**Hand-over after the customer visit: lunar rover prototype**

The customer is a small firm that builds test vehicles to order, each for a single space team or university. They want a four-wheeled, solar-powered prototype of a lunar rover for driving trials and public demonstrations on Earth. They expect to sell two a year. It's a premium product: reliable trial days matter more than cost.

**Size and mass.** It travels on a van shelf and must stay within 1.25 m long, 0.70 m wide and 0.85 m high, in any position of its moving parts. Mass target: 15 kg without payload.

**Payload.** 0.5 kg in all, in up to two instrument packages. Each is 100 x 80 mm on plan and 120 mm high, with one M4 thread in the middle of its base. They are put in from the side.

**Driving**
- At least 0.15 m/s on level ground, and a 15 degree slope of loose sand with payload.
- 100 mm of ground clearance.
- With an 80 mm stone under any one wheel, all four wheels still carry load.
- A turn inside a circle of 3.5 m radius, measured over the outermost part.

**Power.** A 25.6 V system that runs two hours at an average of 50 W without sun. At least 40 W of rated solar power.

**Control and safety.** It is driven by radio, with a camera picture. People stand close by, so it needs a stop that works by hand on the vehicle, and it must cut its drives within a second of losing the radio. Where a powered movement closes a gap, 25 mm must remain for a finger (ISO 13854).

**Environment.** Outdoors in sand, dust and showers. It doesn't wade.

The customer's staff will service it themselves between trial days, with hand tools.

## Design

**What the slope and the stones ask for**

The parts add up to an estimated 17.3 kg, which is over the target, so I size for that plus payload: 17.8 kg x 9.81 = 175 N. On 15 degrees the weight pulls back with 45 N. Taking a rolling resistance of 0.2 for loose sand adds 34 N. That makes 79 N, or 79 x 0.15 / 4 = 3.0 N m at each 300 mm wheel.

Clearance sets the wheel. With a 250 mm wheel, the 50.8 mm axle tube would clear the ground by 125 - 25.4 = 99.6 mm, and the body floor hangs lower still. At 300 mm the lowest screw heads stand 117 mm up.

For strength I put half the weight on one wheel and triple it for a bump: 260 N. I also allow a 20 N knock at the mast's tip. It bends the antenna with 20 x 0.31 = 6.2 N m at its sleeve; the antenna's maker has to say whether it bears that.

**Keeping four wheels down**

A rigid frame lifts a wheel as soon as one stands on a stone. Sprung arms would follow it, but they need four arms and four springs, and they shift load from wheel to wheel. A passive roll joint between the front axle and the rest needs neither motor nor spring. An 80 mm stone on a 422 mm track asks for asin(80/422) = 11 degrees; the stops allow 15, which is 109 mm.

**Turning without dragging the wheels**

Skid steering would save a joint. With a 750 mm wheelbase and friction of 0.7 it needs about 0.7 x 175 x 0.75 / 2 = 46 N m, and the rated wheel drives give 93 N x 0.211 m = 20 N m, so every turn would run them above their rating. Kingpins would need a pivot at each steered wheel and would split the axle that houses the drives.

So the rear module turns about one upright joint, 580 mm behind the front axle and 170 mm ahead of the rear one. That far back, it leaves the space between the axles whole for electronics and payload. The rover becomes three modules in a row.

At 15 degrees the rear axle's middle runs on a radius of (580 + 170 cos 15) / sin 15 = 2.88 m. The outermost point runs at 3.14 m. The side bays forbid a larger angle: on the hard stops at 16 degrees, about 26 mm remain between the rear deck and a bay.

Scrubbing the rear wheels sideways at standstill, while their drives roll them along, takes 100 N x 0.7 x 0.17 = 12 N m. A gear motor of the wheels' type turns an 18-tooth pinion on a 90-tooth sector, module 1.5, and gives 16 N m rated. At its 7.5 N m peak the tooth force is 7.5 / 0.0135 / cos 20 = 590 N, so the pinion has a bearing on each side and the gearhead carries little of it. A touchless sensor on the pinion gives the angle at power-up.

**Sun and battery**

Forty watts at about 15% efficiency needs 0.27 m2 of cells. The centre deck alone holds 0.11 m2, so all three modules carry one. Together they hold 0.31 m2, rated at 45 W. The rear deck lies lower, so that it passes under the centre one when it steers. The LiFePO4 pack holds 25.6 x 4.5 = 115 Wh.

**A drive inside each end of the axle**

Two 24 V gear motors lie back to back in each axle tube, out of the sand. Each gives 3.5 N m rated and 12 rpm, or 0.19 m/s.

The wheel shaft has two 6002 bearings 30 mm apart, the outer one 29.5 mm from the wheel's middle plane. A 260 N bump loads that one with 260 x 59.5 / 30 = 516 N, against a static rating near 2.8 kN. An Oldham coupling joins shaft and gearhead, so misalignment puts no such load on the gearhead.

**Wheels from thin sheet**

Each wheel is two spun dishes of 0.91 mm 5052, welded at the rim and held 7.94 mm apart at the hub, which braces it sideways. A grooved sheet tread is bonded round them. One mandrel serves all eight dishes. A wheel milled from solid would waste nearly all its stock.

**Joints that let the cables through**

Both joints use the same 7075 pin, 20 mm with a 12 mm bore, in flanged polymer bushes. Cables run through a PTFE liner in the bore, so joint motion only twists them.

A 260 N bump at a front wheel bends the roll pin over 236 mm, measured to the middle of its first bush. Two wheels at peak torque push with 100 N at the ground, 237 mm below the pin, and add 24 N m: 85 N m in all. Its section modulus is 684 mm3, so it sees 124 MPa, against a yield above 400. The shoulder beside that bush is drawn sharp: it needs a radius, and its notch and fatigue must be worked out before release. This holds while the joint is free to roll; a one-sided bump taken on its stops also twists the front axle plate, and is to be tested. An aluminium keel, 15 mm thick, ties both joints together, and axle plates link them to the tubes.

**Sealed boxes, open payload bays**

The bodies are welded boxes of 1.21 mm 5052. Their lids squeeze 4.76 mm foam to 3 mm. Lip seals guard the wheel bearings, and foam collars close the gaps round axles and pins. The metal bodies would screen the radio, so its antenna stands on a mast above the decks. A camera looks out of the front body.

Payload sits outside, in two sintered PA12 lattice bays with two cells each. An M4 screw through the cell's floor holds a package. The switch box takes up one cell, which leaves three.

**Stopping**

The stop button has two contacts, and each opens one of two relays in series. The controller opens both after 0.5 s without a radio command. A resistor across the dead drive rail then brakes the motors. There is no mechanical brake; gearhead drag has to hold the rover.

**Making two a year**

Nothing here can pay for a mould or a press tool. Sheet is laser cut and bent, and joint parts are turned or milled from 6061 and 7075, while the steering pinion and the wheel shafts are steel. Lattices, cowl and switch box are sintered; a welded lattice would need a jig and dozens of joints. Deck sheets are routed polycarbonate.

**Assembly and service**

The tubs are welded and painted first. The end modules' chassis parts go in through the lid openings, and the axle tube lines up its clamps. Then the modules are joined at the pins. Each drive is built and tried on the bench, slides into the tube as one unit and is held by four screws. Its plug is reached through a window in the tube. Cables are threaded while all three bodies are open. Decks come off after their screws, studs and one plug.

**Check against the brief**

- Size: met. 1.08 m long when straight and 1.11 m on the steering stops; at most 0.63 m wide with both joints on their stops; 0.73 m high, or 0.79 m with a front wheel hanging low on the roll stop.
- Mass: missed. An estimated 17.3 kg against 15, still to be weighed. A metal spine with two joints costs weight. Its keel, axle plates and yokes weigh only about 1.3 kg together, so saving 2.3 kg would mean lightening the wheels and bodies too, and working out their strength anew: does the customer want that, or may the rover stay this heavy?
- Payload: met. The clear opening of a cell is 115 x 138 mm. The package's screw, which isn't in the model yet, is turned from below, with a key.
- Speed: met, 0.19 m/s.
- Slope: the torque suffices for the assumed rolling resistance, 3.0 of 3.5 N m; that resistance and the grip in loose sand are to be tested.
- Clearance: met, 117 mm. Stone: met, 109 mm.
- Turn: met, 3.14 m. That is wide for a rover of this length, and the side bays are the reason.
- Battery: met on rating, 115 Wh against 100; cold and ageing are to be tested.
- Solar: met on rating, 45 W.
- Stop and radio loss: the relays and the 0.5 s limit are designed in. Both are to be tested, and so is holding on a slope by gearhead drag. On 15 degrees that takes 45 x 0.15 / 4 = 1.7 N m at each wheel; if the rover creeps, its motors need brakes.
- Radio and camera: fitted; range and picture are to be tested.
- Service: met for wheel drives, boards and battery, which come out with hand tools. The steering motor has no clearance: its 22 mm shaft must drop out of the shelf, and the floor lies just 22 mm below the motor. The floor needs an opening there, or the whole rear chassis has to come out. The treads are bonded on, so a worn one means a new wheel.
- Finger gaps: met at the decks, where the rear one's edge sweeps under the centre one. Close over the bays, the centre deck would leave only 14 mm there. It stands 15 mm higher, on a taller frame and longer studs, which leaves 14 + 15 = 29 mm, with room for some sag of the thin sheet. Met at the centre body, with 28 mm. At the bay 26 mm remain by design, which is so close to the limit that it has to be measured on each rover. Open at the roll joint: it has no motor, but the driven wheels move it on stones, and the front deck then passes the centre deck and the bays only 10 mm away. That gap must be widened or guarded.
- Dust and showers: to be tested.
- Cost: not costed.

One more weak spot: the bays invite lifting. Half the weight at the middle of a 9 mm rail of 130 mm span, taken as freely supported, would give 87 x 130 / 4 / 71.6 = 39 MPa, against about 48 for PA12. The rover should be lifted by its axle tubes. Hands will still go to the rails, so the bays' outer ones are 14 mm thick: 87 x 130 / 4 / 269 = 10.5 MPa, a factor of 4.6. That costs about 0.1 kg and some of the cell's opening, but a package still passes. The rest of the bay and its screws must still be worked out for the same lift, and so must the lattices on the end modules, whose bars are thinner.

The model that follows has neither lighter wheels and bodies nor lattices that are worked out for a lift. I won't release it for building until the lift and the roll pin's shoulder are worked out, the finger gap at the roll joint and the steering motor's way out are put right, and the customer has decided on the weight.

design.py (build123d, millimetres) builds the pieces and their assembly, and ends with product, the parts list, where each made piece names the folder of its shop programs. Its other words: bodies: what moves as one, the first standing still; joins: how the copies of a body hold; joints: a tree, each at 0 in the pose drawn; holds_by: the pair that keeps a setting, or hand, or load; lifted: off the floor for this move; flexible: thin and springy; stops: copies that meet at the end of a range; couples: gears, screws, belts and cables; rolls: how it runs on the floor; cables: drawn only; order: each copy with the way it comes from, and how far; show: about six seconds of the product at work; along: threaded on before the wire is fixed; yearly: how many are made in a year; spec: the ratings, loads, sizes and flows of such a product; drives: what moves each axis; tools: tool points with their payload; tolerances: datums, sizes and fits that matter, by piece. Part 1 of 4:

FILE: design.py
"""Four-wheeled solar lunar rover prototype: three modules, a passive roll joint, a steering joint and a drive for each wheel."""

import math

from build123d import *


# ---- Layout. The centre module is drawn in the rover's frame, front toward -y. Each end module has a frame
# ---- of its own on the ground under its axle, with +y toward its free end.
WHEEL_D, WHEEL_W, TRACK = 300, 76, 422
AXLE_Z = WHEEL_D / 2
FRONT_Y, REAR_Y = -362, 388
STEER_Y, STEER, STEER_LOCK = 218, -13, 15
STEER_STOP = STEER_LOCK + 1  # on the hard stops a finger still has the 25 of ISO 13854 between a side bay and the rear panel or wheel
ROLL_LOCK = 15
SHEET, SKIN = 1.21, 0.91  # 5052 sheet of the bodies, bent to a radius of one thickness, and of the wheels
EDGE_BREAK = 0.2  # on the cut edges of large sheets that a hand meets
FOAM_T, GASKET_T, THIN_FOAM_T = 7, 4.76, 3  # sheets of soft EPDM foam
CORE = {3: 2.5, 4: 3.3, 5: 4.2, 6: 5}  # tap drills
CLEAR = {3: 3.4, 4: 4.5, 5: 5.5, 6: 6.6}  # clearance holes
CLINCH = {3: (4.2, 6.3, 1.5), 4: (5.4, 7.9, 2)}  # clinch nuts: shank, body, height
INSERT_HOLE = (4, 6)  # diameter and depth, for an M3 heat-set insert

# ---- Wheel and drive, along the axle: z = 0 is the wheel's middle plane, +z is outboard
TREAD_ROUND, TREAD_ACROSS, TREAD_PITCH = 50, 4, 18.5  # diamonds
GROOVE_W, GROOVE_L = 2.4, 22
GROOVE_BREAK = 0.35  # of the grooves' outer edges, where they cross; it runs out toward their tips
TREAD_BOND = 0.15  # epoxy between the tread and the dishes
DISH_D, DISH_CORNER, DISH_FLAT_D = WHEEL_D - 2 * (SKIN + TREAD_BOND), 4, 60
DISH_SPREAD, DISH_SPACER_BORE = 7.94, 36  # the dishes meet at the rim and stand apart at the hub, which braces the wheel sideways
DISH_Z = DISH_SPREAD / 2 + SKIN
DISH_LAND, FILLER_DEEP = 8, 2  # the flat ring on which the dishes meet, and the filler over their weld
HUB_D, HUB_PILOT, HUB_PCD, HUB_SCREWS = 58, 25, 45, 5
HUB_SEAT, HUB_SKIRT, HUB_END = -12, -16, 12
RING_D, RING_T = 56, 3.04
CAP_D, CAP_H, CAP_SEAT = 28, 12, 18.5
SHAFT_D, SHAFT_BORE, COLLAR_D, SHAFT_OUT, SHAFT_IN = 15, 9, 20, 10, -71
SEAT_D = SHAFT_D + 0.012  # upper limit of k6, for the bearings' inner rings
KEY_W, KEY_L, KEY_Z, KEY_FLOOR = 5, 16, 1, 4.5  # DIN 6885 key
BEARING_D, BEARING_W, BEARING_SPAN, BEARING_Z = 32, 9, 30, -34  # two 6002 bearings
INNER_Z = BEARING_Z - BEARING_SPAN
SEAL_D, SEAL_W, SEAL_Z = 35, 7, -21
CLIP_GROOVE, BORE_CLIP_GROOVE = (14.3, 1.1), (33.7, 1.3)  # DIN 471 and DIN 472 grooves
NOSE_D, NOSE_Z, SPIGOT_END, TAIL_D, HOUSING_END = 50, -13.5, -36, 38, -67
PILOT_D, PILOT_END = 44, -52  # centres the motor plate, and so the gearhead, on the bearings
TUBE_D, TUBE_WALL, TUBE_BORE, TUBE_END = 50.8, 1.65, 48, -24
TUBE_L = TRACK + 2 * TUBE_END
TUBE_WINDOW = (84, 30)  # fingers reach the motors' sockets through it
MOTOR_Z = -91  # face of the gearhead
TUBE_SCREW_Z, TUBE_SCREW_ANGLES = -44, (0, 80, 180, 280)  # unevenly spaced, so that a drive fits only with its socket under the window
PEG_ANGLE, SIGHT_D, SIGHT_Z = 130, 20, -72  # the screw that clocks the motor plate, and the holes through which the coupling is lined up and greased
GEARHEAD_D, GEARHEAD_L, GEARHEAD_PILOT, GEARHEAD_PCD = 42, 52, 25, 35
MOTOR_D, MOTOR_L, ENCODER_L = 32, 52, 13
OUTPUT_D, OUTPUT_L, OUTPUT_KEY, OUTPUT_KEYWAY = 8, 22, 3, 5.5
OUTPUT_KEY_L, OUTPUT_KEY_Z, OUTPUT_KEY_TOP = 12, 10, 5.2  # DIN 6885 key
# An Oldham coupling takes up to 0.5 of offset between the gearhead and the wheel's shaft, whose slotted end is its second hub
COUPLING_D, COUPLING_L, DISC_D, DISC_T, DOG_W, DOG_H, COUPLING_GAP, SET_SCREW_L = 22, 13.5, 20, 2.5, 5, 4, 0.4, 6
DISC_Z = SHAFT_IN - COUPLING_GAP - DISC_T / 2
COUPLING_Z, COUPLING_SCREW_Z = DISC_Z - DISC_T / 2 - COUPLING_GAP - COUPLING_L, 5
PLUG_Z, PLUG_R = -GEARHEAD_L - MOTOR_L - ENCODER_L / 2, 20.5
PLUG_X = TRACK / 2 + MOTOR_Z + PLUG_Z

# ---- Body joints, along the pin: z = 0 is under its flange, +y points to the housing's foot
PIN_D, PIN_BORE, PIN_FLANGE_D, PIN_FLANGE_T, PIN_COLLAR, PIN_SPIGOT = 20, 12, 66, 7.7, 11.5, 3
PIN_HEX, JOINT_SQUARE = 17, 40
BUSH_D, BUSH_L, BUSH_FLANGE_D, BUSH_T = 23, 16.5, 30, 1.5
JOINT_L, JOINT_W, JOINT_H, FOOT_T, STEM_W = 55, 54, 35, 8, 16
JOINT_Z = PIN_COLLAR + BUSH_T
PIN_SHOULDER = JOINT_Z + JOINT_L + BUSH_T + 0.2
STOP_T, STOP_HUB_D, STOP_LOBE, STOP_R, STOP_PIN, STOP_PIN_L = 8, 32, (30, 34), 22, 6, 24
NUT_Z, NUT_H = PIN_SHOULDER + STOP_T, 5
PIN_END = NUT_Z + 7
DOWEL_D, DOWEL_L = 4, 12
STOP_PIN_SEAT, DOWEL_SEAT = STOP_PIN - 0.03, DOWEL_D - 0.02  # reamed under size, for m6 pins in aluminium
DUST_RING_D, PIN_SEAL_D, PIN_SEAL_SLIT = 44, 32, 0.5
PIN_MOUTHS, LINER_T = (2.5, 1), 0.5  # a PTFE tube lines the bore and its two chamfers
ROLL_CABLES = [(2, -1.2, 4), (-2, -1.2, 4), (-1.5, 2.3, 3), (1.5, 2.3, 3)]  # x, z and diameter of the cables in the roll pin
STEER_CABLES = [(0, 3, 4), (-3, 0.2, 4), (3, 0.2, 4), (-1.6, -3, 3), (1.6, -3, 3)]  # x, y and diameter of the cables in the steering pin
MODULE, PINION_TEETH, SECTOR_TEETH, SECTOR_ANGLE, BACKLASH = 1.5, 18, 90, 22, 0.12
GEAR_CENTRES = MODULE * (PINION_TEETH + SECTOR_TEETH) / 2
PINION_W, PINION_COLLAR_D, PINION_COLLAR = 9, 19, 1.2
JOURNAL_D, PINION_BEARING_D, PINION_BEARING_W = 17, 26, 5  # two 6803 bearings take the tooth force off the gearhead
PINION_SPAN = PINION_W + 2 * PINION_COLLAR  # between them
GEAR_CAP_T, GEAR_CAP_LEG, GEAR_CAP_Y, GEAR_CAP_HOLE = 7, 10.5, (-10, 17), 22
GEAR_CAP_TOP = PINION_SPAN + GEAR_CAP_T
GEAR_CAP_X, GEAR_CAP_SCREW_Y, GEAR_CAP_DOWEL_Y = 22, 10, -3
TONGUE_W, TONGUE_Y, CLIP_Y, CLIP_LIFT = 36, -52, -45, 7  # the cap's tongue roofs the mesh and carries the cables' clip
CLIP_D, ROLL_CLIP_D, WIRE_CLIP_D = 10, 8, 6  # P-clips: at the steering pin, each side of the roll pin, and on the wires from the switch box
CLIP_W, CLIP_T, CLIP_REACH, CLIP_GRIP, WASHER_T = 10, 1.2, 8, 2.6, 0.8
CLIP_SCREW_X, ROLL_CLIP_SCREW_X, WIRE_CLIP_SCREW_X = (d / 2 + CLIP_REACH for d in (CLIP_D, ROLL_CLIP_D, WIRE_CLIP_D))
FRONT_CLIP_AT, FRONT_CLIP_POST, KEEL_CLIP_AT, KEEL_CLIP_POST = (-ROLL_CLIP_SCREW_X, -186), (38, 6), (17, -36), (30, 6)  # the roll clips' posts: place; length, stud
SENSOR_D, SENSOR_H, SENSOR_PCD, SENSOR_FLANGE_T = 26, 7, 33, 2.5

# ---- Spine
KEEL_Z, KEEL_T, KEEL_W, KEEL_FRONT, KEEL_HEAD_D = 187, 15, 50, -133, 68
KEEL_TOP = KEEL_Z + KEEL_T
KEEL_SLOTS, KEEL_SLOT_W, CHANNEL_W, CHANNEL_H = [(-66, 16), (34, 134)], 22, 25, 10  # the cables rise through the first slot; the second saves weight
LANES, CABLE_SEAL_Y = [(0, -1.8), (-7, -1.8), (7, -1.8), (-3.5, 2.2), (3.5, 2.2)], 146  # x and z of the steering pin's cables, from the middle of the channel
LANE_DIP = 1  # under the pin the cables run lower, which keeps their bend off the liner's mouth
GRIP_Y, GRIP_T, GRIP_SQUEEZE = 163, 4, 1.4
COVER_SCREWS = [(-19, GRIP_Y), (19, GRIP_Y), (0, 240)]
KEEL_SCREW_X, KEEL_SCREW_Y = 19, (-115.5, -20, 125)  # the outer rows stand near the walls, which carry the body
ROLL_Y, ROLL_Z = KEEL_FRONT - JOINT_Z, KEEL_TOP + JOINT_H
CLAMP_X, CLAMP_T, CLAMP_Y, CLAMP_LOW, CLAMP_TOP = 66, 12, (-31, 42), 121, 186
CLAMP_SCREW_Y, FLOOR_SCREW_Y, PINCH_Y, PINCH_SEAT, SLIT = 20, 24, 33.5, 164, 1.6
FLOOR_POST = (CLAMP_TOP - CLAMP_LOW, 6)  # length, stud
AXLE_PLATE_T, ARM_W = 7.94, 22
YOKE_Z, YOKE_T, YOKE_SCREW_X = CLAMP_TOP + AXLE_PLATE_T, 19, 19
ROLL_YOKE_T, ROLL_YOKE_FOOT = 13, 17.5  # the roll yoke is thinner above its foot
FRONT_YOKE_Y, REAR_YOKE_Y = FRONT_Y - ROLL_Y, STEER_Y + JOINT_H - REAR_Y
COWL_RELIEF = 3.5  # the steering yoke's foot stands back for the cowl
REAR_FOOT_Y = REAR_YOKE_Y + COWL_RELIEF
SHELF_TOP, SHELF_T, UPRIGHT_T = KEEL_TOP + JOINT_Z + JOINT_L, 10, 16
STEER_MOTOR_Y = STEER_Y + GEAR_CENTRES - REAR_Y
PINION_Z = SHELF_TOP + PINION_COLLAR

# ---- Bodies
END_W, END_OUT, END_TOP = 172, 50, 312
FRONT_BACK, REAR_BACK = FRONT_YOKE_Y - 2, -182  # the walls that face the joints; on the steering stop a finger still has the 25 of ISO 13854
GASKET_GAP, LID_SPACER_D = 3, 6  # the lids stop when their foam is squeezed by a third
END_RIM, END_RIM_W, END_GASKET_INSET = END_TOP - SHEET - GASKET_GAP, 10, 1  # the flat frame on which an end lid's foam bears
END_WALL = END_RIM - SHEET
LIP_H, LIP_OUT = 10, 2  # the lids' ends are turned down outside the walls
AXLE_SEAL_D, FLANGE_SEAL_D, SEAL_GRIP = 60, 78, 3  # foam collars, which are cut so much smaller than what they grip
SKIRT_H, SKIRT_SCREW_Z, SKIRT_SCREW_Y = 18, 299, (20, -170)
PIVOT_Y = STEER_Y - REAR_Y  # the steering axis in the rear module
COWL_R, COWL_T, COWL_DECK, COWL_W, COWL_FLANGE_T = 37.6, 1.6, KEEL_TOP + 11, 100, 3
COWL_SCREWS = [(s * 44, z) for s in (-1, 1) for z in (150, 280)]
NOSE_SCREW, NOSE_PAD_D, NOSE_BOSS = (0, PIVOT_Y - 30), 12, 9  # holds the rear lid down on the cowl
BODY_W, BODY_FRONT, BODY_REAR, BODY_TOP = 300, -135, 150, 326
RIM_W, RIM_NOTCH_W, RIM_NOTCH_LAND = 18, 14, 6  # notches let a key down to the screws on the keel
RIM_Z = BODY_TOP - SHEET - GASKET_GAP
LID_ROWS = (BODY_FRONT + RIM_W / 2, (BODY_FRONT + BODY_REAR) / 2, BODY_REAR - RIM_W / 2)
LID_SCREWS = [(s * (BODY_W - RIM_W) / 2, y) for s in (-1, 1) for y in LID_ROWS] + [(0, y) for y in LID_ROWS[::2]]
CAMERA_AT, CAMERA_SCREW_X = (24, 256), 11
END_SOCKET_AT, CENTRE_SOCKET_AT = (-150, 284), (-75, 300)  # where the decks plug into the left walls
SOCKET_HOLE, PLUG_BEND, PLUG_ARM = 10.2, 15.5, 24  # M8 circular connectors, IEC 61076-2-104

# ---- Switch box, at the mouth of the left bay, so that the stop button stands 13 proud of the lattice
BOX_AT, BOX, BOX_RADIUS, BOX_T = (65, 276), (104, 50), 4, 1.6
BOX_BACK, BOX_FRONT = 14, 99  # from the body's wall
BOX_FEET, BOX_SCREWS = ([(x, s * y) for x in xs for s in (-1, 1)] for xs, y in (((-42, 42), 16), ((-52, 0, 52), 25)))
BOX_FLANGE, BOX_FLANGE_RADIUS, BOX_FLANGE_T, BOX_PAD_D, BOX_SEAL_GAP = (116, 62), 6, 3, 15, 2  # bosses and feet stop when the foam is squeezed by a third
BOX_FOOT_D, BOX_BOSS_D, BOX_BOSS_L, DRAIN_D = 16, 8, 10, 2
DUCT_Y, DUCT_D, DUCT_BORE = 12, 25, 18
BOX_WIRES = [(1.6, 0, 3), (-1.6, 0, 3), *[(x, y, 1.6) for y in (2.2, -2.2) for x in (-0.8, 0.8)]]  # x, y and diameter of the switch's and the stop button's wires in their clip
DUCT_WIRES = [(1.8 * x, 1.8 * y + 2.4, d) for x, y, d in BOX_WIRES] + [(0, -5.3, 4)]  # spread out in the duct's seal, over the charging cable
STOP_BUTTON_X, MAIN_SWITCH_X, CHARGE_SOCKET_X = -20, 19, 38.5

# ---- Lattices
RAIL, CHORD, BRACE, NODE = 9, 6.4, 5, 10  # rails are the bars that meet a rock or carry a bay
HANDRAIL, HANDRAIL_NODE = 14, 15  # the side bays' outer rails, to which lifting hands go
TRUSS_L, TRUSS_OFF = 260, 7  # length of two cells; their inner face stands this far off the wall
BAY_DEEP, BAY_Z, BAY_TOP = 112, 184.5, 338  # the switch box's feet and duct pass between the braces at this height
TRUSS_Z, FRONT_TRUSS_DEEP, FRONT_POST_X = 182, 36, -88
LUG_D, LUG_T = 14, 10
LIMITER, LIMITER_T = {3: (3.8, 6, 8.5), 4: (4.8, 7, 11)}, 1  # metal sleeves take the screws' clamping force off the nylon: bore, body, flange
BAY_LUGS = [(s * (TRUSS_L / 2 - 24), z) for s in (-1, 1) for z in (213, 310)]
PAYLOAD_LUG_D = 11  # an M4 screw holds the payload on the floor of each cell
TOP_LUGS = [(s * TRUSS_L / 4, 293) for s in (-1, 1)]
CROSSING_LUGS, REAR_LOW_LUGS = ([(s * x, z) for s in (-1, 1)] for x, z in ((TRUSS_L / 4, 254), (14, 198)))
KNOT_LUG = (0, 195)  # the screw over the front truss's middle node
FRONT_LUGS, REAR_LUGS = [*TOP_LUGS, *CROSSING_LUGS, KNOT_LUG], TOP_LUGS + REAR_LOW_LUGS
BOND_D, END_BOND_X, CENTRE_BOND_X = 12, 104, (60, 126)  # pads to which the panels are bonded
TAB_W, TAB_T, TAB_SCREW_Z = 12, 4, 305  # hold the centre deck's front edge down
FRAME_W, FRAME_BACK = 288, -150

# ---- Deck. Cell strings: (column from the middle, first row, last row + 1), mirrored to the other side
PANEL_W, PANEL_T = 496, 1.5
FRONT_DECK, CENTRE_DECK, REAR_DECK = 334, 358, 327  # undersides; the rear deck steers under the centre one, with room for a finger between them
FRONT_PANEL, CENTRE_PANEL, REAR_PANEL = (-217, 130, 157), (-135, 222), (-162, 135, 158)  # edge, corners, crown
COLUMN, ROW, CELL_W, CELL_GAP, CELL_T, RIBBON = 35.5, 15, 33.3, 1.2, 0.5, 1
FRONT_CELLS = (-214, [(0, 15, 23), (1, 0, 8), (1, 14, 23), (2, 0, 22), (3, 0, 22), (4, 0, 21), (5, 0, 21)])
CENTRE_CELLS = (-129, [(column, 0, 23) for column in range(1, 6)])
REAR_CELLS = (-161, [(column, 0, 20 - column // 2) for column in range(6)])
FRONT_STUDS = [(s * 2 * COLUMN, -122) for s in (-1, 1)]
CENTRE_STUDS = [(s * 3 * COLUMN, 85) for s in (-1, 1)]
REAR_STUDS = [(s * COLUMN, y) for y in (-23, -98) for s in (-1, 1)]
STUD_D, STUD_H, STUD_LENGTHS = 10, 11, {"Front": 30, "Centre": 40, "Rear": 20}
FRONT_LEAD, REAR_LEAD = ((s * (END_W / 2 + PLUG_BEND), -75) for s in (-1, 1))  # where the panels' leads go down
CENTRE_LEAD = (BODY_W / 2 + PLUG_BEND, -32)
TERMINAL_HOLE = 8
MAST_Y, MAST_D, MAST_TOP, MAST_SLOT = 90, 12, 732, 24
SLEEVE_D, SLEEVE_TOP, SLEEVE_SOCKET = 22, 422, 40
SLEEVE_BORE, SLEEVE_NECK, SLEEVE_PORT_D, SLEEVE_PORT_Z = 16, 10, 12, 300  # the way of the antenna's lead and its plug
FOOT_D, FOOT_H, FOOT_PCD, MAST_HOLE = 44, 3.5, 34, 27

# ---- Battery, and the bridge over it on which the mast stands
BATTERY, BATTERY_Y, TRAY_L, TRAY_H, TRAY_ARM = (151, 94, 65), 83, 118, 24, 50
BRIDGE_POST, POST_Y, BRIDGE_W, BRIDGE_T = (70, 8), 52.5, 50, 4.76
POSTS = [(sx * KEEL_SCREW_X, BATTERY_Y + sy * POST_Y) for sx in (-1, 1) for sy in (-1, 1)]
BRIDGE_Z = KEEL_TOP + SHEET + BRIDGE_POST[0]
MAST_FOOT = BRIDGE_Z + BRIDGE_T
SLEEVE_H = SLEEVE_TOP - MAST_FOOT
WIRE_CLIP_Y = 46.5

# ---- Electrics
STANDOFF_H, PCB_T, BOARD_RADIUS = 10, 1.6, 3
PCB_Z = KEEL_Z - SHEET + STANDOFF_H
BOARD, BOARD_AT, BOARD_HOLES = (100, 128), (-80, -52), [(x, y) for x in (-45, 45) for y in (-59, 59)] + [(-45, 8), (34, 11)]
COMPUTER_AT, COMPUTER_HOLES, COMPUTER_HOLE_D = (62, -73), [(x, y) for x in (-24.5, 24.5) for y in (-39, 19)], 2.75  # Raspberry Pi B format, for M2.5
RADIO_AT, RADIO_HOLES = (112, -82), [(-11, -26), (11, 26)]
SMA_AT, SMA_D, SMA_PITCH, SMA_H = (-6, 24), 6.35, 25.4 / 36, 9.5  # the modem's antenna socket, IEC 61169-15, with a 1/4-36 UNS thread
SMA_NUT, SMA_GRIP, SMA_PLUG_L = 8, 4, 13  # the plug on the antenna's lead: across its flats, its thread, and its length above the socket
CHARGER_AT, CHARGER_HOLES = (108, 80), [(0, -43), (0, 43)]  # beside the battery, which leaves room for plugs before the computer's USB sockets
CHARGER_TERMINALS = {name: (-16, 16 * k) for k, name in enumerate(("battery", "supply", "rear", "front", "centre"), -2)}
STANDOFFS = [(x + u, y + v) for (x, y), holes in ((BOARD_AT, BOARD_HOLES), (RADIO_AT, RADIO_HOLES), (CHARGER_AT, CHARGER_HOLES)) for u, v in holes]
COMPUTER_STANDOFFS = [(COMPUTER_AT[0] + u, COMPUTER_AT[1] + v) for u, v in COMPUTER_HOLES]
BATTERY_CABLE_D, COMPUTER_CABLE_D = 6.1, 4.8  # 2 x 1 and 4 x 0.25 mm2
BATTERY_CABLE_Z = 312  # it bends above its XT60 plug
# Sockets on the control board
MOTOR_SOCKET_X = 43
MOTOR_SOCKETS = {name: (MOTOR_SOCKET_X, 22 * k) for k, name in enumerate(("front left", "front right", "steering", "rear right", "rear left"), -2)}
SOCKETS = {"charger": (-34, 56), "battery": (-21, 56), "switch": (-5, 56), "stop": (30, 57), "angle": (30, 35), "computer": (28, -57)}

UP, DOWN = (0, 0, 1), (0, 0, -1)
ON = (Align.CENTER, Align.CENTER, Align.MIN)
UNDER = (Align.CENTER, Align.CENTER, Align.MAX)


# ---------------------------------------------------------------- helpers

def polar(r, angle):
    return r * math.cos(math.radians(angle)), r * math.sin(math.radians(angle))


def circle_of(d, count, start=0):
    return [polar(d / 2, start + k * 360 / count) for k in range(count)]


def square_of(side):
    return [(x * side / 2, y * side / 2) for x in (-1, 1) for y in (-1, 1)]


def broken(points):
    """The corners of an outline; one with a third number is chamfered by it."""
    out = []
    for before, here, after in zip(points[-1:] + points, points, points[1:] + points[:1]):
        if len(here) == 2:
            out.append(here)
        else:
            out += [tuple(h + (o - h) * here[2] / math.dist(here[:2], other[:2]) for h, o in zip(here[:2], other)) for other in (before, after)]
    return out


def half_section(points):
    """The sketch of a turned piece, from (radius, z) corners."""
    return Plane.XZ * Face(Wire.make_polygon(broken(points)))


def channel(plane, left, right, low, high):
    """The section of a sheet that is bent to a U, open at high; outside sizes."""
    with BuildSketch() as section:
        with Locations(((left + right) / 2, high)):
            RectangleRounded(right - left, 2 * abs(high - low), 2 * SHEET)
            RectangleRounded(right - left - 2 * SHEET, 2 * abs(high - low) - 2 * SHEET, SHEET, mode=Mode.SUBTRACT)
        with Locations(((left + right) / 2, (low + high) / 2)):
            Rectangle(right - left, abs(high - low), mode=Mode.INTERSECT)
    return plane * section.sketch


def bent(plane, corners):
    """The section of a sheet whose middle runs through the corners of square bends."""
    points = [Vector(c) for c in corners]
    ways = [(b - a).normalized() for a, b in zip(points, points[1:])]
    sides = [Vector(-w.Y, w.X) * SHEET / 2 for w in ways]
    shifts = [sides[0], *(a + b for a, b in zip(sides, sides[1:])), sides[-1]]
    face = Face(Wire.make_polygon([p + s for p, s in zip(points, shifts)] + [p - s for p, s in zip(points, shifts)][::-1]))
    for point, before, after in zip(points[1:], ways, ways[1:]):
        for radius, corner in ((SHEET, point + (after - before) * SHEET / 2), (2 * SHEET, point - (after - before) * SHEET / 2)):
            face = face.fillet_2d(radius, [face.vertices().sort_by_distance(corner)[0]])
    return plane * face


def slot_along_y(start, end, width):
    with BuildSketch() as slot:
        with Locations((0, (start + end) / 2)):
            SlotOverall(end - start, width, rotation=90)
    return slot.face()


def facing(at, way, across=None):
    """A place whose z axis points the given way."""
    return Plane(at, x_dir=across, z_dir=way).location


def drilled(at, along, d, depth, **more):
    return dict(at=at, along=along, d=d, depth=depth, **more)


def tapped(at, along, size, depth, through=False):
    return drilled(at, along, CORE[size], depth + 3, tap=size, tap_depth=depth + 2 if through else depth)


def reamed(at, along, d, depth):
    return drilled(at, along, round(d - (0.2 if d < 13 else 0.5), 1), depth, ream=d)


def bores(holes):
    """What drills, taps and reamers take away; threads stand at their major diameter."""
    tools = []
    for hole in holes:
        r, depth = hole.get("ream", hole["d"]) / 2, hole["depth"]
        mouth = [(hole["tap"] / 2, 0), (hole["tap"] / 2, hole["tap_depth"]), (r, hole["tap_depth"])] if "tap" in hole else [(r, 0)]
        outline = [(0, 0), *mouth, (r, depth), (0, depth + (0 if hole.get("flat") else 0.6 * r))]
        tools.append(Plane(hole["at"], z_dir=hole["along"]) * Solid.revolve(half_section(outline), 360, Axis.Z))
    return tools


def radial(d, z, angles=TUBE_SCREW_ANGLES):
    """Places round a diameter, each with its way to the axis."""
    return [((*polar(d / 2, angle), z), (*polar(-1, angle), 0)) for angle in angles]


def rod(a, b, d, node=NODE):
    """A bar of a lattice, which ends inside the nodes at a and b."""
    way, short = (Vector(b) - Vector(a)).normalized(), math.sqrt((node / 2 - 0.15) ** 2 - (d / 2) ** 2)
    return Solid.make_cylinder(d / 2, math.dist(a, b) - 2 * short, Plane(Vector(a) + way * short, z_dir=way))


def lattice(chords, crossed, braces=(), rails=(), handrails=()):
    """Chords, of which the rails are thicker and the handrails thickest, the two braces of each crossed face, single braces, and a ball at each node."""
    braces = [*braces, *[(face[k], face[k + 2]) for face in crossed for k in (0, 1)]]
    nodes = sorted({end for bar in chords for end in bar})
    thick = {end for bar in handrails for end in bar}
    balls = [Solid.make_sphere((HANDRAIL_NODE if node in thick else NODE) / 2, Plane(node, x_dir=(1, 2, 0), z_dir=(-2, 1, 3))) for node in nodes]
    bars = [rod(*bar, HANDRAIL, HANDRAIL_NODE) if bar in handrails else rod(*bar, RAIL if bar in rails else CHORD) for bar in chords]
    return bars + [rod(*bar, BRACE) for bar in braces] + balls


def run(points):
    return list(zip(points, points[1:]))


def cells(inner, outer, low, high):
    """Chords and crossed faces of two cells side by side, open toward outer."""
    xs, ys, zs = (-TRUSS_L / 2, 0, TRUSS_L / 2), (inner, outer), (low, high)
    chords = [((a, y, z), (b, y, z)) for a, b in run(xs) for y in ys for z in zs]
    chords += [((x, y, low), (x, y, high)) for x in xs for y in ys] + [((x, inner, z), (x, outer, z)) for x in xs for z in zs]
    backs = [[(a, inner, low), (b, inner, low), (b, inner, high), (a, inner, high)] for a, b in run(xs)]
    sides = [[(x, inner, low), (x, outer, low), (x, outer, high), (x, inner, high)] for x in xs]
    floors = [[(a, inner, z), (b, inner, z), (b, outer, z), (a, outer, z)] for a, b in run(xs) for z in zs]
    return chords, backs, sides, floors


def tooth_gaps(teeth, angles):
    """The gaps of an involute gear of 20 degrees, centred on the given angles."""
    pitch = MODULE * teeth / 2
    base, root, tip = pitch * math.cos(math.radians(20)), pitch - 1.25 * MODULE, pitch + MODULE + 0.3
    involute = lambda r: math.sqrt((r / base) ** 2 - 1) - math.acos(base / r)
    half = lambda r: math.degrees((math.pi * MODULE / 2 + BACKLASH) / (2 * pitch) + involute(r) - involute(pitch))
    radii = [max(base, root) + (tip - max(base, root)) * k / 5 for k in range(6)]
    flanks = [Edge.make_spline([Vector(polar(r, s * half(r))) for r in radii]) for s in (-1, 1)]
    floor = [polar(r, s * half(radii[0])) for s in (-1, 1) for r in sorted({root, radii[0]}, reverse=s < 0)]
    gap = Face(Wire([*flanks, Edge.make_line(flanks[0] @ 1, flanks[1] @ 1), *[Edge.make_line(a, b) for a, b in run(floor)]]))
    return [Rot(0, 0, angle) * gap for angle in angles]


# ---------------------------------------------------------------- wheels

def dish_holes():
    return [drilled((x, y, DISH_Z), DOWN, CLEAR[4], 3) for x, y in circle_of(HUB_PCD, HUB_SCREWS)] + [reamed((0, 0, DISH_Z), DOWN, HUB_PILOT, 3)]


DISH_CONE_R = DISH_D / 2 - SKIN - DISH_CORNER - DISH_LAND


def make_wheel_dish():
    """A shallow cone, a land on z = 0 that meets the other dish, and a skirt that backs the tread."""
    r, rise = DISH_D / 2, DISH_SPREAD / 2
    with BuildPart() as dish:
        revolve(half_section([(0, rise), (DISH_FLAT_D / 2, rise), (DISH_CONE_R, 0), (r, 0), (r, WHEEL_W / 2), (0, WHEEL_W / 2)]), Axis.Z)
        fillet(dish.edges().filter_by(GeomType.CIRCLE).group_by(Axis.Z)[0].sort_by(SortBy.RADIUS)[-1], DISH_CORNER + SKIN)
        offset(amount=-SKIN, openings=dish.faces().sort_by(Axis.Z)[-1], kind=Kind.INTERSECTION)
        chamfer(dish.edges().filter_by(GeomType.CIRCLE).group_by(Axis.Z)[-1], EDGE_BREAK)
        add(bores(dish_holes()), mode=Mode.SUBTRACT)
    return dish.part


def make_rim_filler():
    """Fills the groove between the welded dishes and is sanded flush, so that the tread is backed over its whole width and no sand or water gets behind it."""
    corner = DISH_CORNER + SKIN
    with BuildPart() as filler:
        with BuildSketch(Plane.XZ):
            with Locations((DISH_D / 2, 0)):
                Rectangle(FILLER_DEEP, 2 * DISH_CORNER, align=(Align.MAX, Align.CENTER))
            with Locations(*[(DISH_D / 2 - corner, s * corner) for s in (-1, 1)]):
                Circle(corner, mode=Mode.SUBTRACT)
        revolve(axis=Axis.Z)
    return filler.part


def groove_cross():
    """Four grooves that meet between four diamonds of the tread."""
    with BuildSketch() as cross:
        Rectangle(GROOVE_L, GROOVE_W, rotation=45)
        Rectangle(GROOVE_L, GROOVE_W, rotation=-45)
    return cross.face()


TREAD_ROWS = [(k - (TREAD_ACROSS - 1) / 2) * TREAD_PITCH for k in range(TREAD_ACROSS)]


def groove_cutter():
    """What a cross of grooves and its broken edges take away; the tread's outer face is z = 0."""
    with BuildPart() as mouth:
        Box(GROOVE_L + 2 * SKIN, GROOVE_W + 2 * SKIN, 2 * SKIN, align=ON)
        chamfer(mouth.edges().group_by(Axis.Z)[0], SKIN)
    with BuildPart() as cutter:
        extrude(groove_cross(), 2 * SKIN, dir=DOWN)
        with Locations(*[Pos(0, 0, -GROOVE_BREAK) * Rot(0, 0, s * 45) for s in (-1, 1)]):
            add(mouth.part)
    return cutter.part


def make_tread():
    # The diamonds are cut, not embossed, and hang together by their corners
    cutter = Plane.YZ.offset(WHEEL_D / 2) * groove_cutter()
    cutters = [Rot(0, 0, (k + 0.5) * 360 / TREAD_ROUND) * Pos(0, 0, z) * cutter for k in range(TREAD_ROUND) for z in TREAD_ROWS]
    with BuildPart() as tread:
        Cylinder(WHEEL_D / 2, WHEEL_W)
        Cylinder(WHEEL_D / 2 - SKIN, WHEEL_W, mode=Mode.SUBTRACT)
        chamfer(tread.edges().filter_by(GeomType.CIRCLE), EDGE_BREAK)
        add(cutters, mode=Mode.SUBTRACT)
    return tread.part


HUB_SECTION = [(SHAFT_D / 2, HUB_END, 0.5), (HUB_PILOT / 2 - 0.3, HUB_END, 0.5), (HUB_PILOT / 2 - 0.3, 3 - DISH_Z), (HUB_PILOT / 2 - 0.02, 2 - DISH_Z),  # centres the inner dish; the tread centres the outer
               (HUB_PILOT / 2 - 0.02, -DISH_Z), (HUB_D / 2, -DISH_Z, 0.5), (HUB_D / 2, HUB_SKIRT, 0.5),
               (NOSE_D / 2 + 1, HUB_SKIRT, 0.5), (NOSE_D / 2 + 1, HUB_SEAT), (SHAFT_D / 2, HUB_SEAT, 0.5)]  # the skirt overlaps the housing's nose against dust
HUB_KEYWAY = SHAFT_D / 2 + 2.3


def hub_holes():
    return [tapped((x, y, -DISH_Z), DOWN, 4, -DISH_Z - HUB_SEAT, through=True) for x, y in circle_of(HUB_PCD, HUB_SCREWS)]


def make_hub():
    with BuildPart() as hub:
        revolve(half_section(HUB_SECTION), Axis.Z)
        Box(HUB_KEYWAY, KEY_W, 4 * HUB_END, align=(Align.MIN, Align.CENTER, Align.CENTER), mode=Mode.SUBTRACT)
        add(bores(hub_holes()), mode=Mode.SUBTRACT)
    return hub.part


def make_hub_ring():
    with BuildPart() as ring:
        with BuildSketch():
            Circle(RING_D / 2)
            Circle(HUB_PILOT / 2, mode=Mode.SUBTRACT)
            with Locations(*circle_of(HUB_PCD, HUB_SCREWS)):
                Circle(CLEAR[4] / 2, mode=Mode.SUBTRACT)
        extrude(amount=RING_T)
    return ring.part


def dish_spacer_outline():
    with BuildSketch() as outline:
        Circle(RING_D / 2)
        Circle(DISH_SPACER_BORE / 2, mode=Mode.SUBTRACT)
    return outline.face()


def dish_spacer_holes():
    return [drilled((x, y, DISH_SPREAD), DOWN, CLEAR[4], DISH_SPREAD + 1) for x, y in circle_of(HUB_PCD, HUB_SCREWS)]


def make_dish_spacer():
    with BuildPart() as spacer:
        extrude(dish_spacer_outline(), DISH_SPREAD, dir=UP)
        add(bores(dish_spacer_holes()), mode=Mode.SUBTRACT)
    return spacer.part


CAP_SECTION = [(4.75, HUB_END + CAP_H), (CAP_D / 2, HUB_END + CAP_H, 1.5), (CAP_D / 2, HUB_END, 0.5), (SHAFT_D / 2 - 0.1, HUB_END), (SHAFT_D / 2 - 0.1, HUB_END - 1.3, 0.3),
               (CLEAR[5] / 2, HUB_END - 1.3), (CLEAR[5] / 2, CAP_SEAT), (4.75, CAP_SEAT)]


def make_hub_cap():
    with BuildPart() as cap:
        revolve(half_section(CAP_SECTION), Axis.Z)
    return cap.part


SHAFT_SECTION = [(0, SHAFT_OUT), (SHAFT_D / 2 - 0.01, SHAFT_OUT, 0.5), (SHAFT_D / 2 - 0.01, HUB_SEAT), (COLLAR_D / 2 - 0.5, HUB_SEAT), (COLLAR_D / 2, HUB_SEAT - 1.5),
                 (COLLAR_D / 2, BEARING_Z + BEARING_W, 0.3), (SEAT_D / 2, BEARING_Z + BEARING_W), (SEAT_D / 2, INNER_Z), (CLIP_GROOVE[0] / 2, INNER_Z),
                 (CLIP_GROOVE[0] / 2, INNER_Z - CLIP_GROOVE[1]), (SEAT_D / 2, INNER_Z - CLIP_GROOVE[1]), (SEAT_D / 2, SHAFT_IN, 0.5),
                 (SHAFT_BORE / 2, SHAFT_IN, 0.3), (SHAFT_BORE / 2, BEARING_Z), (0, BEARING_Z)]
SHAFT_HOLLOW = drilled((0, 0, SHAFT_IN), UP, SHAFT_BORE, 56)  # clear of the gearhead's shaft
SHAFT_THREAD = tapped((0, 0, SHAFT_OUT), DOWN, 5, 10)


def keyseat():
    return Plane.YZ.offset(KEY_FLOOR) * slot_along_y(KEY_Z - KEY_L / 2, KEY_Z + KEY_L / 2, KEY_W)


def dog_slot(width=DOG_W):
    return slot_along_y(-COUPLING_D / 2 - DOG_W, COUPLING_D / 2 + DOG_W, width)


def make_wheel_shaft():
    with BuildPart() as shaft:
        revolve(half_section(SHAFT_SECTION), Axis.Z)
        add(bores([SHAFT_HOLLOW, SHAFT_THREAD]), mode=Mode.SUBTRACT)
        extrude(Pos(0, 0, SHAFT_IN) * Rot(0, 0, 90) * dog_slot(), DOG_H, dir=UP, mode=Mode.SUBTRACT)
        extrude(keyseat(), KEY_W, mode=Mode.SUBTRACT)
    return shaft.part


COUPLING_SECTION = [(OUTPUT_D / 2, COUPLING_L, 0.3), (COUPLING_D / 2, COUPLING_L, 0.5), (COUPLING_D / 2, 0, 0.5), (OUTPUT_D / 2, 0, 0.5)]
COUPLING_THREAD = tapped((COUPLING_D / 2, 0, COUPLING_SCREW_Z), (-1, 0, 0), 3, (COUPLING_D - OUTPUT_D) / 2, through=True)


def make_coupling_hub():
    """Keyed to the gearhead's shaft; a set screw on the key holds it there."""
    with BuildPart() as hub:
        revolve(half_section(COUPLING_SECTION), Axis.Z)
        extrude(Pos(0, 0, COUPLING_L) * dog_slot(), DOG_H, dir=DOWN, mode=Mode.SUBTRACT)
        add(bores([COUPLING_THREAD]), mode=Mode.SUBTRACT)
        Box(OUTPUT_KEYWAY, OUTPUT_KEY, COUPLING_L, align=(Align.MIN, Align.CENTER, Align.MIN), mode=Mode.SUBTRACT)
    return hub.part


DISC_END, DOG = DISC_T / 2 + DOG_H, DOG_W - 0.04
DISC_SECTION = [(SHAFT_BORE / 2, DISC_END, 0.3), (DISC_D / 2, DISC_END, 0.5), (DISC_D / 2, -DISC_END, 0.5), (SHAFT_BORE / 2, -DISC_END, 0.3)]


def make_coupling_disc():
    """Its two greased dogs stand at right angles, and slide in the slots of the hub and of the wheel's shaft."""
    with BuildPart() as disc:
        revolve(half_section(DISC_SECTION), Axis.Z)
        for side, turn in ((1, 90), (-1, 0)):
            with BuildSketch(Plane.XY.offset(side * DISC_T / 2)):
                Circle(DISC_D)
                add(dog_slot(DOG), rotation=turn, mode=Mode.SUBTRACT)
            extrude(amount=side * DOG_H, mode=Mode.SUBTRACT)
    return disc.part


SPACER_L = BEARING_SPAN - BEARING_W - 0.05
SPACER_SECTION = [(SHAFT_D / 2 + 0.1, SPACER_L, 0.3), (9.25, SPACER_L, 0.3), (9.25, 0), (SHAFT_D / 2 + 0.1, 0)]


def make_bearing_spacer():
    with BuildPart() as spacer:
        revolve(half_section(SPACER_SECTION), Axis.Z)
    return spacer.part


BORE_CLIP_Z = BEARING_Z + BEARING_W
HOUSING_SECTION = [(SEAL_D / 2, NOSE_Z, 0.5), (NOSE_D / 2, NOSE_Z, 0.5), (NOSE_D / 2, TUBE_END), (TUBE_BORE / 2 - 0.025, TUBE_END), (TUBE_BORE / 2 - 0.025, SPIGOT_END, 0.5),
                   (PILOT_D / 2 - 0.01, SPIGOT_END), (PILOT_D / 2 - 0.01, PILOT_END, 1), (TAIL_D / 2, PILOT_END),
                   (TAIL_D / 2, HOUSING_END, 0.5), (13.5, HOUSING_END), (13.5, INNER_Z - 0.2), (BEARING_D / 2, INNER_Z - 0.2), (BEARING_D / 2, BORE_CLIP_Z), (BORE_CLIP_GROOVE[0] / 2, BORE_CLIP_Z),
                   (BORE_CLIP_GROOVE[0] / 2, BORE_CLIP_Z + BORE_CLIP_GROOVE[1]), (BEARING_D / 2, BORE_CLIP_Z + BORE_CLIP_GROOVE[1]), (BEARING_D / 2, SEAL_Z, 0.5), (SEAL_D / 2, SEAL_Z)]


def housing_holes():
    places = [(4, radial(PILOT_D, TUBE_SCREW_Z)), (3, radial(PILOT_D, TUBE_SCREW_Z, [PEG_ANGLE]))]
    return [tapped(at, along, size, (PILOT_D - BEARING_D) / 2, through=True) for size, row in places for at, along in row]


def make_bearing_housing():
    with BuildPart() as housing:
        revolve(half_section(HOUSING_SECTION), Axis.Z)
        add(bores(housing_holes()), mode=Mode.SUBTRACT)
    return housing.part


GEARHEAD_SCREWS = circle_of(GEARHEAD_PCD, 4, 45)
GEARHEAD_GRIP = 3.2  # metal under the heads of the gearhead's screws
GEARHEAD_HOLE, GEARHEAD_COUNTERBORE = 4.3, 7.4  # in the steering yoke: ISO 273 fine holes keep the heads off their counterbores, which leave 0.8 beside the bearing's seat
MOTOR_PLATE_L = SPIGOT_END - MOTOR_Z
MOTOR_PLATE_SECTION = [(PILOT_D / 2, MOTOR_PLATE_L, 0.4), (TUBE_BORE / 2 - 0.025, MOTOR_PLATE_L, 0.3), (TUBE_BORE / 2 - 0.025, 0, 1), (GEARHEAD_PILOT / 2, 0, 0.4),
                       (GEARHEAD_PILOT / 2, GEARHEAD_GRIP), (PILOT_D / 2, GEARHEAD_GRIP)]


def motor_plate_holes():
    rows = [(CLEAR[4], TUBE_SCREW_Z, TUBE_SCREW_ANGLES), (3.1, TUBE_SCREW_Z, [PEG_ANGLE]), (SIGHT_D, SIGHT_Z, (0, 90, 180, 270))]
    skirt = [drilled(at, along, d, 5) for d, z, angles in rows for at, along in radial(TUBE_BORE, z - MOTOR_Z, angles)]
    return skirt + [drilled((x, y, 0), UP, CLEAR[4], GEARHEAD_GRIP + 0.5) for x, y in GEARHEAD_SCREWS]


def make_motor_plate():
    """Its skirt goes over the bearing housing, so that a drive is put together and tried on the bench."""
    with BuildPart() as plate:
        revolve(half_section(MOTOR_PLATE_SECTION), Axis.Z)
        add(bores(motor_plate_holes()), mode=Mode.SUBTRACT)
    return plate.part


TUBE_SEAT = TRACK / 2 + MOTOR_Z - 1
TUBE_SECTION = [(TUBE_BORE / 2, TUBE_L / 2, 0.5), (TUBE_D / 2, TUBE_L / 2, 0.4), (TUBE_D / 2, -TUBE_L / 2, 0.4), (TUBE_BORE / 2, -TUBE_L / 2, 0.5),
                (TUBE_BORE / 2, -TUBE_SEAT), (TUBE_D / 2 - TUBE_WALL, 0.3 - TUBE_SEAT), (TUBE_D / 2 - TUBE_WALL, TUBE_SEAT - 0.3), (TUBE_BORE / 2, TUBE_SEAT)]


def tube_holes():
    return [drilled(at, along, CLEAR[4], 4) for s in (-1, 1) for at, along in radial(TUBE_D, s * (TRACK / 2 + TUBE_SCREW_Z))]


def tube_window():
    return Plane.YZ.offset(TUBE_D / 2) * slot_along_y(-TUBE_WINDOW[0] / 2, TUBE_WINDOW[0] / 2, TUBE_WINDOW[1])


def make_axle_tube():
    with BuildPart() as tube:
        revolve(half_section(TUBE_SECTION), Axis.Z)
        extrude(tube_window(), TUBE_D / 2, dir=(-1, 0, 0), mode=Mode.SUBTRACT)
        add(bores(tube_holes()), mode=Mode.SUBTRACT)
    return tube.part


# ---------------------------------------------------------------- spine

CLAMP_BORE = TUBE_D + 0.05


def clamp_outline():
    """In the clamp's own frame: the axle runs along z, and y is up."""
    with BuildSketch() as outline:
        with Locations((sum(CLAMP_Y) / 2, (CLAMP_LOW + CLAMP_TOP) / 2 - AXLE_Z)):
            RectangleRounded(CLAMP_Y[1] - CLAMP_Y[0], CLAMP_TOP - CLAMP_LOW, 3)
    return outline.face()


def clamp_top_holes():
    top, down = CLAMP_TOP - AXLE_Z, (0, -1, 0)
    pinch = [drilled((PINCH_Y, top, 0), down, 9.5, CLAMP_TOP - PINCH_SEAT, flat=True), drilled((PINCH_Y, top, 0), down, CLEAR[5], top - 1), tapped((PINCH_Y, 0, 0), down, 5, 12.5)]
    return [tapped((s * CLAMP_SCREW_Y, top, 0), down, 5, 10) for s in (-1, 1)] + pinch


def clamp_floor_holes():
    return [tapped((s * FLOOR_SCREW_Y, CLAMP_LOW - AXLE_Z, 0), (0, 1, 0), 4, 10) for s in (-1, 1)]


def make_axle_clamp():
    with BuildPart() as clamp:
        extrude(clamp_outline(), CLAMP_T / 2, both=True)
        Hole(CLAMP_BORE / 2)
        chamfer(clamp.edges().filter_by(GeomType.CIRCLE).filter_by(lambda e: e.radius > TUBE_D / 2), 0.5)
        Box(CLAMP_Y[1], SLIT, CLAMP_T, align=(Align.MIN, Align.CENTER, Align.CENTER), mode=Mode.SUBTRACT)
        add(bores(clamp_top_holes() + clamp_floor_holes()), mode=Mode.SUBTRACT)
    return clamp.part


def axle_plate_outline(yoke_y, clips=()):
    """An A-frame from the two clamps to the yoke; its root is deeper where the post of a clip stands on it."""
    outer, tip, knee = CLAMP_X + 8, CLAMP_SCREW_Y + 8, -30
    root = [(27, y + 6) for x, y in clips] or [(27, yoke_y + 35), (13, yoke_y + 21)]
    half = [(36, yoke_y), (outer, knee), (outer, tip), (outer - ARM_W, tip), (outer - ARM_W, knee), *root]
    with BuildSketch() as outline:
        Polygon(*half, *[(-x, y) for x, y in half[::-1]], align=None)
        fillet(outline.vertices(), 5)
    return outline.face()


def axle_plate_holes(yoke_y, clips=()):
    holes = [drilled((sx * CLAMP_X, sy * CLAMP_SCREW_Y, AXLE_PLATE_T), DOWN, CLEAR[5], 10) for sx in (-1, 1) for sy in (-1, 1)]
    holes += [drilled((s * YOKE_SCREW_X, yoke_y + YOKE_T / 2, AXLE_PLATE_T), DOWN, CLEAR[6], 10) for s in (-1, 1)]
    return holes + [tapped((x, y, AXLE_PLATE_T), DOWN, 4, AXLE_PLATE_T, through=True) for x, y in ((0, yoke_y + YOKE_T / 2), *clips)]


def axle_plate(yoke_y, clips=()):
    with BuildPart() as plate:
        extrude(axle_plate_outline(yoke_y, clips), AXLE_PLATE_T, dir=UP)
        add(bores(axle_plate_holes(yoke_y, clips)), mode=Mode.SUBTRACT)
    return plate.part


def make_front_axle_plate():
    return axle_plate(FRONT_YOKE_Y, [FRONT_CLIP_AT])


def make_rear_axle_plate():
    return axle_plate(REAR_FOOT_Y)


def roll_yoke_outline():
    """About the roll axis, y up; the pin's flange seats on z = 0."""
    with BuildSketch() as outline:
        with Locations((0, YOKE_Z - ROLL_Z)):
            Rectangle(JOINT_W, ROLL_Z - YOKE_Z + JOINT_W / 2, align=(Align.CENTER, Align.MIN))
        fillet(outline.vertices().group_by(Axis.Y)[-1], 7)
    return outline.face()


def roll_yoke_face_holes():
    return [drilled((x, y, 0), DOWN, CLEAR[5], YOKE_T + 1) for x, y in square_of(JOINT_SQUARE)] + [reamed((0, 0, 0), DOWN, PIN_D, YOKE_T + 2)]


def roll_yoke_foot_holes():
    return [tapped((s * YOKE_SCREW_X, YOKE_Z - ROLL_Z, -YOKE_T / 2), (0, 1, 0), 6, 13.5) for s in (-1, 1)]


def make_roll_yoke():
    with BuildPart() as yoke:
        extrude(roll_yoke_outline(), YOKE_T, dir=DOWN)
        with Locations((0, YOKE_Z + ROLL_YOKE_FOOT - ROLL_Z, -ROLL_YOKE_T)):
            Box(JOINT_W, 2 * JOINT_W, YOKE_T, align=(Align.CENTER, Align.MIN, Align.MAX), mode=Mode.SUBTRACT)
        add(bores(roll_yoke_face_holes() + roll_yoke_foot_holes()), mode=Mode.SUBTRACT)
        chamfer(yoke.edges().filter_by(GeomType.CIRCLE).filter_by(lambda e: e.radius > PIN_D / 2 - 1), 0.6)
    return yoke.part


def steering_yoke_outline():
    """An upright for the joint's housing and a shelf for the motor, as (y, z) of the rear module."""
    back, tip, under = REAR_YOKE_Y + UPRIGHT_T, STEER_MOTOR_Y + 23, SHELF_TOP - SHELF_T
    with BuildSketch() as outline:
        Polygon((REAR_YOKE_Y, YOKE_Z), (REAR_FOOT_Y + YOKE_T, YOKE_Z), (back, under), (tip, under), (tip, SHELF_TOP), (REAR_YOKE_Y, SHELF_TOP), align=None)
        fillet(outline.vertices().sort_by_distance((back, under, 0))[0], 6.8)
        with Locations((REAR_FOOT_Y, COWL_DECK + 6.8)):
            RectangleRounded(20, 40, 6.8, align=(Align.MAX, Align.MAX), mode=Mode.SUBTRACT)
    return outline.face()

def steering_yoke_shelf_holes():
    places = [(x, STEER_MOTOR_Y + y, SHELF_TOP) for x, y in GEARHEAD_SCREWS]
    holes = [drilled(at, DOWN, GEARHEAD_HOLE, SHELF_T + 1) for at in places] + [drilled(at, DOWN, GEARHEAD_COUNTERBORE, SHELF_T - GEARHEAD_GRIP, flat=True) for at in places]
    holes += [tapped((s * GEAR_CAP_X, STEER_MOTOR_Y + GEAR_CAP_SCREW_Y, SHELF_TOP), DOWN, 4, SHELF_T, through=True) for s in (-1, 1)]
    return holes + [reamed((s * GEAR_CAP_X, STEER_MOTOR_Y + GEAR_CAP_DOWEL_Y, SHELF_TOP), DOWN, DOWEL_SEAT, SHELF_T + 2) for s in (-1, 1)]


def steering_yoke_holes():
    middle, back = SHELF_TOP - JOINT_L / 2, (0, 1, 0)
    holes = [tapped((x, REAR_YOKE_Y, middle + z), back, 5, 10) for x, z in square_of(JOINT_SQUARE)]
    holes += [reamed((s * JOINT_SQUARE / 2, REAR_YOKE_Y, middle), back, DOWEL_SEAT, 9) for s in (-1, 1)] + [drilled((0, REAR_YOKE_Y, middle), back, 25, YOKE_T + 2)]
    return holes + [tapped((s * YOKE_SCREW_X, REAR_FOOT_Y + YOKE_T / 2, YOKE_Z), UP, 6, 13.5) for s in (-1, 1)]


def make_steering_yoke():
    with BuildPart() as yoke:
        extrude(Plane.YZ * steering_yoke_outline(), JOINT_W / 2, both=True)
        with Locations((0, STEER_MOTOR_Y, SHELF_TOP)):
            CounterBoreHole(GEARHEAD_PILOT / 2, PINION_BEARING_D / 2, PINION_BEARING_W, SHELF_T)  # the gearhead's pilot and the pinion's lower bearing
        chamfer(yoke.edges().filter_by(GeomType.CIRCLE).filter_by(lambda e: e.radius > GEARHEAD_PILOT / 2 - 1).sort_by(Axis.Z)[-1], 0.3)
        add(bores(steering_yoke_shelf_holes() + steering_yoke_holes()), mode=Mode.SUBTRACT)
    return yoke.part


SENSOR_SCREWS = circle_of(SENSOR_PCD, 2, 45)
GEAR_CAP_SEAT = PINION_BEARING_W + 0.2


def gear_cap_outline():
    """About the pinion's axis; the mesh lies toward -y."""
    half = [(JOINT_W / 2, GEAR_CAP_Y[1]), (JOINT_W / 2, GEAR_CAP_Y[0]), (TONGUE_W / 2, TONGUE_Y)]
    with BuildSketch() as outline:
        Polygon(*[(-x, y) for x, y in half], *half[::-1], align=None)
        fillet(outline.vertices().filter_by(lambda v: abs(v.Y - GEAR_CAP_Y[0]) > 1), 3)
    return outline.face()


def gear_cap_leg_holes():
    holes = [drilled((s * GEAR_CAP_X, GEAR_CAP_SCREW_Y, 0), UP, CLEAR[4], GEAR_CAP_TOP + 1) for s in (-1, 1)]
    return holes + [drilled((s * GEAR_CAP_X, GEAR_CAP_DOWEL_Y, 0), UP, DOWEL_D - 0.2, 8, ream=DOWEL_D + 0.03) for s in (-1, 1)]


def gear_cap_top_holes():
    return [tapped((x, y, GEAR_CAP_TOP), DOWN, size, GEAR_CAP_T, through=True) for size, places in ((3, SENSOR_SCREWS), (4, [(CLIP_SCREW_X, CLIP_Y)])) for x, y in places]


def make_gear_cap():
    """Stands on the yoke's shelf astride the pinion, and holds its upper bearing and the angle sensor."""
    with BuildPart() as cap:
        extrude(gear_cap_outline(), GEAR_CAP_TOP, dir=UP)
        Box(JOINT_W - 2 * GEAR_CAP_LEG, 4 * GEAR_CAP_Y[1], PINION_SPAN, align=ON, mode=Mode.SUBTRACT)
        with Locations((0, GEAR_CAP_Y[0], 0)):
            Box(JOINT_W, -TONGUE_Y, PINION_SPAN, align=(Align.CENTER, Align.MAX, Align.MIN), mode=Mode.SUBTRACT)
        with Locations(facing((0, 0, PINION_SPAN), DOWN)):
            CounterBoreHole(GEAR_CAP_HOLE / 2, PINION_BEARING_D / 2, GEAR_CAP_SEAT, GEAR_CAP_T)
        chamfer(cap.edges().filter_by(GeomType.CIRCLE).filter_by(lambda e: e.radius > GEAR_CAP_HOLE / 2 + 1).sort_by(Axis.Z)[0], 0.3)
        add(bores(gear_cap_leg_holes() + gear_cap_top_holes()), mode=Mode.SUBTRACT)
    return cap.part


def joint_housing_outline():
    with BuildSketch() as outline:
        Circle(BUSH_FLANGE_D / 2)
        Rectangle(STEM_W, JOINT_H, align=(Align.CENTER, Align.MIN))
        with Locations((0, JOINT_H)):
            Rectangle(JOINT_W, FOOT_T, align=(Align.CENTER, Align.MAX))
        fillet([v for v in outline.vertices() if abs(abs(v.X) - STEM_W / 2) < 0.01], 6.8)
    return outline.face()


def joint_housing_end_holes():
    return [reamed((0, 0, JOINT_L), DOWN, BUSH_D, JOINT_L + 2), reamed((0, STOP_R, JOINT_L), DOWN, STOP_PIN_SEAT, STOP_PIN_L - STOP_T + 2)]


def joint_housing_foot_holes():
    holes = [drilled((x, JOINT_H, JOINT_L / 2 + z), (0, -1, 0), CLEAR[5], FOOT_T + 1) for x, z in square_of(JOINT_SQUARE)]
    return holes + [drilled((s * JOINT_SQUARE / 2, JOINT_H, JOINT_L / 2), (0, -1, 0), DOWEL_D - 0.2, FOOT_T + 1, ream=DOWEL_D + 0.03) for s in (-1, 1)]


def make_joint_housing():
    with BuildPart() as housing:
        extrude(joint_housing_outline(), JOINT_L, dir=UP)
        add(bores(joint_housing_end_holes() + joint_housing_foot_holes()), mode=Mode.SUBTRACT)
        chamfer(housing.edges().filter_by(GeomType.CIRCLE).filter_by(lambda e: abs(e.radius - BUSH_D / 2) < 0.01), 0.5)
    return housing.part


PIN_RELIEF = (15.6, NUT_Z - 1.8, NUT_Z + 0.2)  # diameter, from, to: run-out of the M17 x 1 thread
PIN_SECTION = [(PIN_BORE / 2, PIN_END, PIN_MOUTHS[1]), (PIN_HEX / 2, PIN_END, 0.7), (PIN_HEX / 2, PIN_RELIEF[2]), (PIN_RELIEF[0] / 2, PIN_RELIEF[2]), (PIN_RELIEF[0] / 2, PIN_RELIEF[1]),
               (PIN_D / 2 - 0.02, PIN_RELIEF[1], 0.8), (PIN_D / 2 - 0.02, PIN_COLLAR), (BUSH_FLANGE_D / 2, PIN_COLLAR, 0.3), (BUSH_FLANGE_D / 2, PIN_FLANGE_T),
               (PIN_FLANGE_D / 2, PIN_FLANGE_T, 0.4), (PIN_FLANGE_D / 2, 0, 0.4), (PIN_D / 2 - 0.015, 0), (PIN_D / 2 - 0.015, -PIN_SPIGOT, 0.5), (PIN_BORE / 2, -PIN_SPIGOT, PIN_MOUTHS[0])]


def pin_holes():
    return [tapped((x, y, 0), UP, 5, PIN_FLANGE_T, through=True) for x, y in square_of(JOINT_SQUARE)]


def pin_hexagon():
    with BuildSketch() as hexagon:
        RegularPolygon(PIN_HEX / 2, 6, major_radius=False)
    return hexagon.face()


def make_joint_pin():
    with BuildPart() as pin:
        revolve(half_section(PIN_SECTION), Axis.Z)
        with BuildSketch(Plane.XY.offset(PIN_SHOULDER)):
            Circle(PIN_D)
            add(pin_hexagon(), mode=Mode.SUBTRACT)
        extrude(amount=PIN_RELIEF[1] - PIN_SHOULDER, mode=Mode.SUBTRACT)
        add(bores(pin_holes()), mode=Mode.SUBTRACT)
    return pin.part


STOP_SLOT_W, STOP_HEX = STOP_PIN + 0.6, PIN_HEX + 0.06


def stop_slot(lock):
    """The arc in which the stop pin runs; it meets the ends at the lock."""
    reach = lock - math.degrees((STOP_SLOT_W - STOP_PIN) / 2 / STOP_R)
    with BuildSketch() as slot:
        SlotArc(Edge.make_circle(STOP_R, start_angle=90 - reach, end_angle=90 + reach), STOP_SLOT_W)
    return slot.face()


def lobe(r, angle):
    """A hub round the pin's hexagon, and straight sides from it to an arc of the given radius and half angle."""
    touch = 90 - angle - math.degrees(math.acos(STOP_HUB_D / 2 / r))
    with BuildSketch() as outline:
        with BuildLine():
            rim = CenterArc((0, 0), r, 90 - angle, 2 * angle)
            hub = CenterArc((0, 0), STOP_HUB_D / 2, 180 - touch, 180 + 2 * touch)
            Line(rim @ 1, hub @ 0)
            Line(hub @ 1, rim @ 0)
        make_face()
    return outline.face()


def stop_plate_outline():
    with BuildSketch() as outline:
        add(lobe(*STOP_LOBE))
        fillet(outline.vertices().group_by(Axis.Y)[-1], 4)
    return outline.face()


def make_stop_plate():
    with BuildPart() as plate:
        with BuildSketch():
            add(stop_plate_outline())
            add(stop_slot(ROLL_LOCK), mode=Mode.SUBTRACT)
            RegularPolygon(STOP_HEX / 2, 6, major_radius=False, mode=Mode.SUBTRACT)
        extrude(amount=STOP_T)
    return plate.part


SECTOR_R = MODULE * (SECTOR_TEETH / 2 + 1)


def sector_outline():
    return lobe(SECTOR_R, SECTOR_ANGLE)
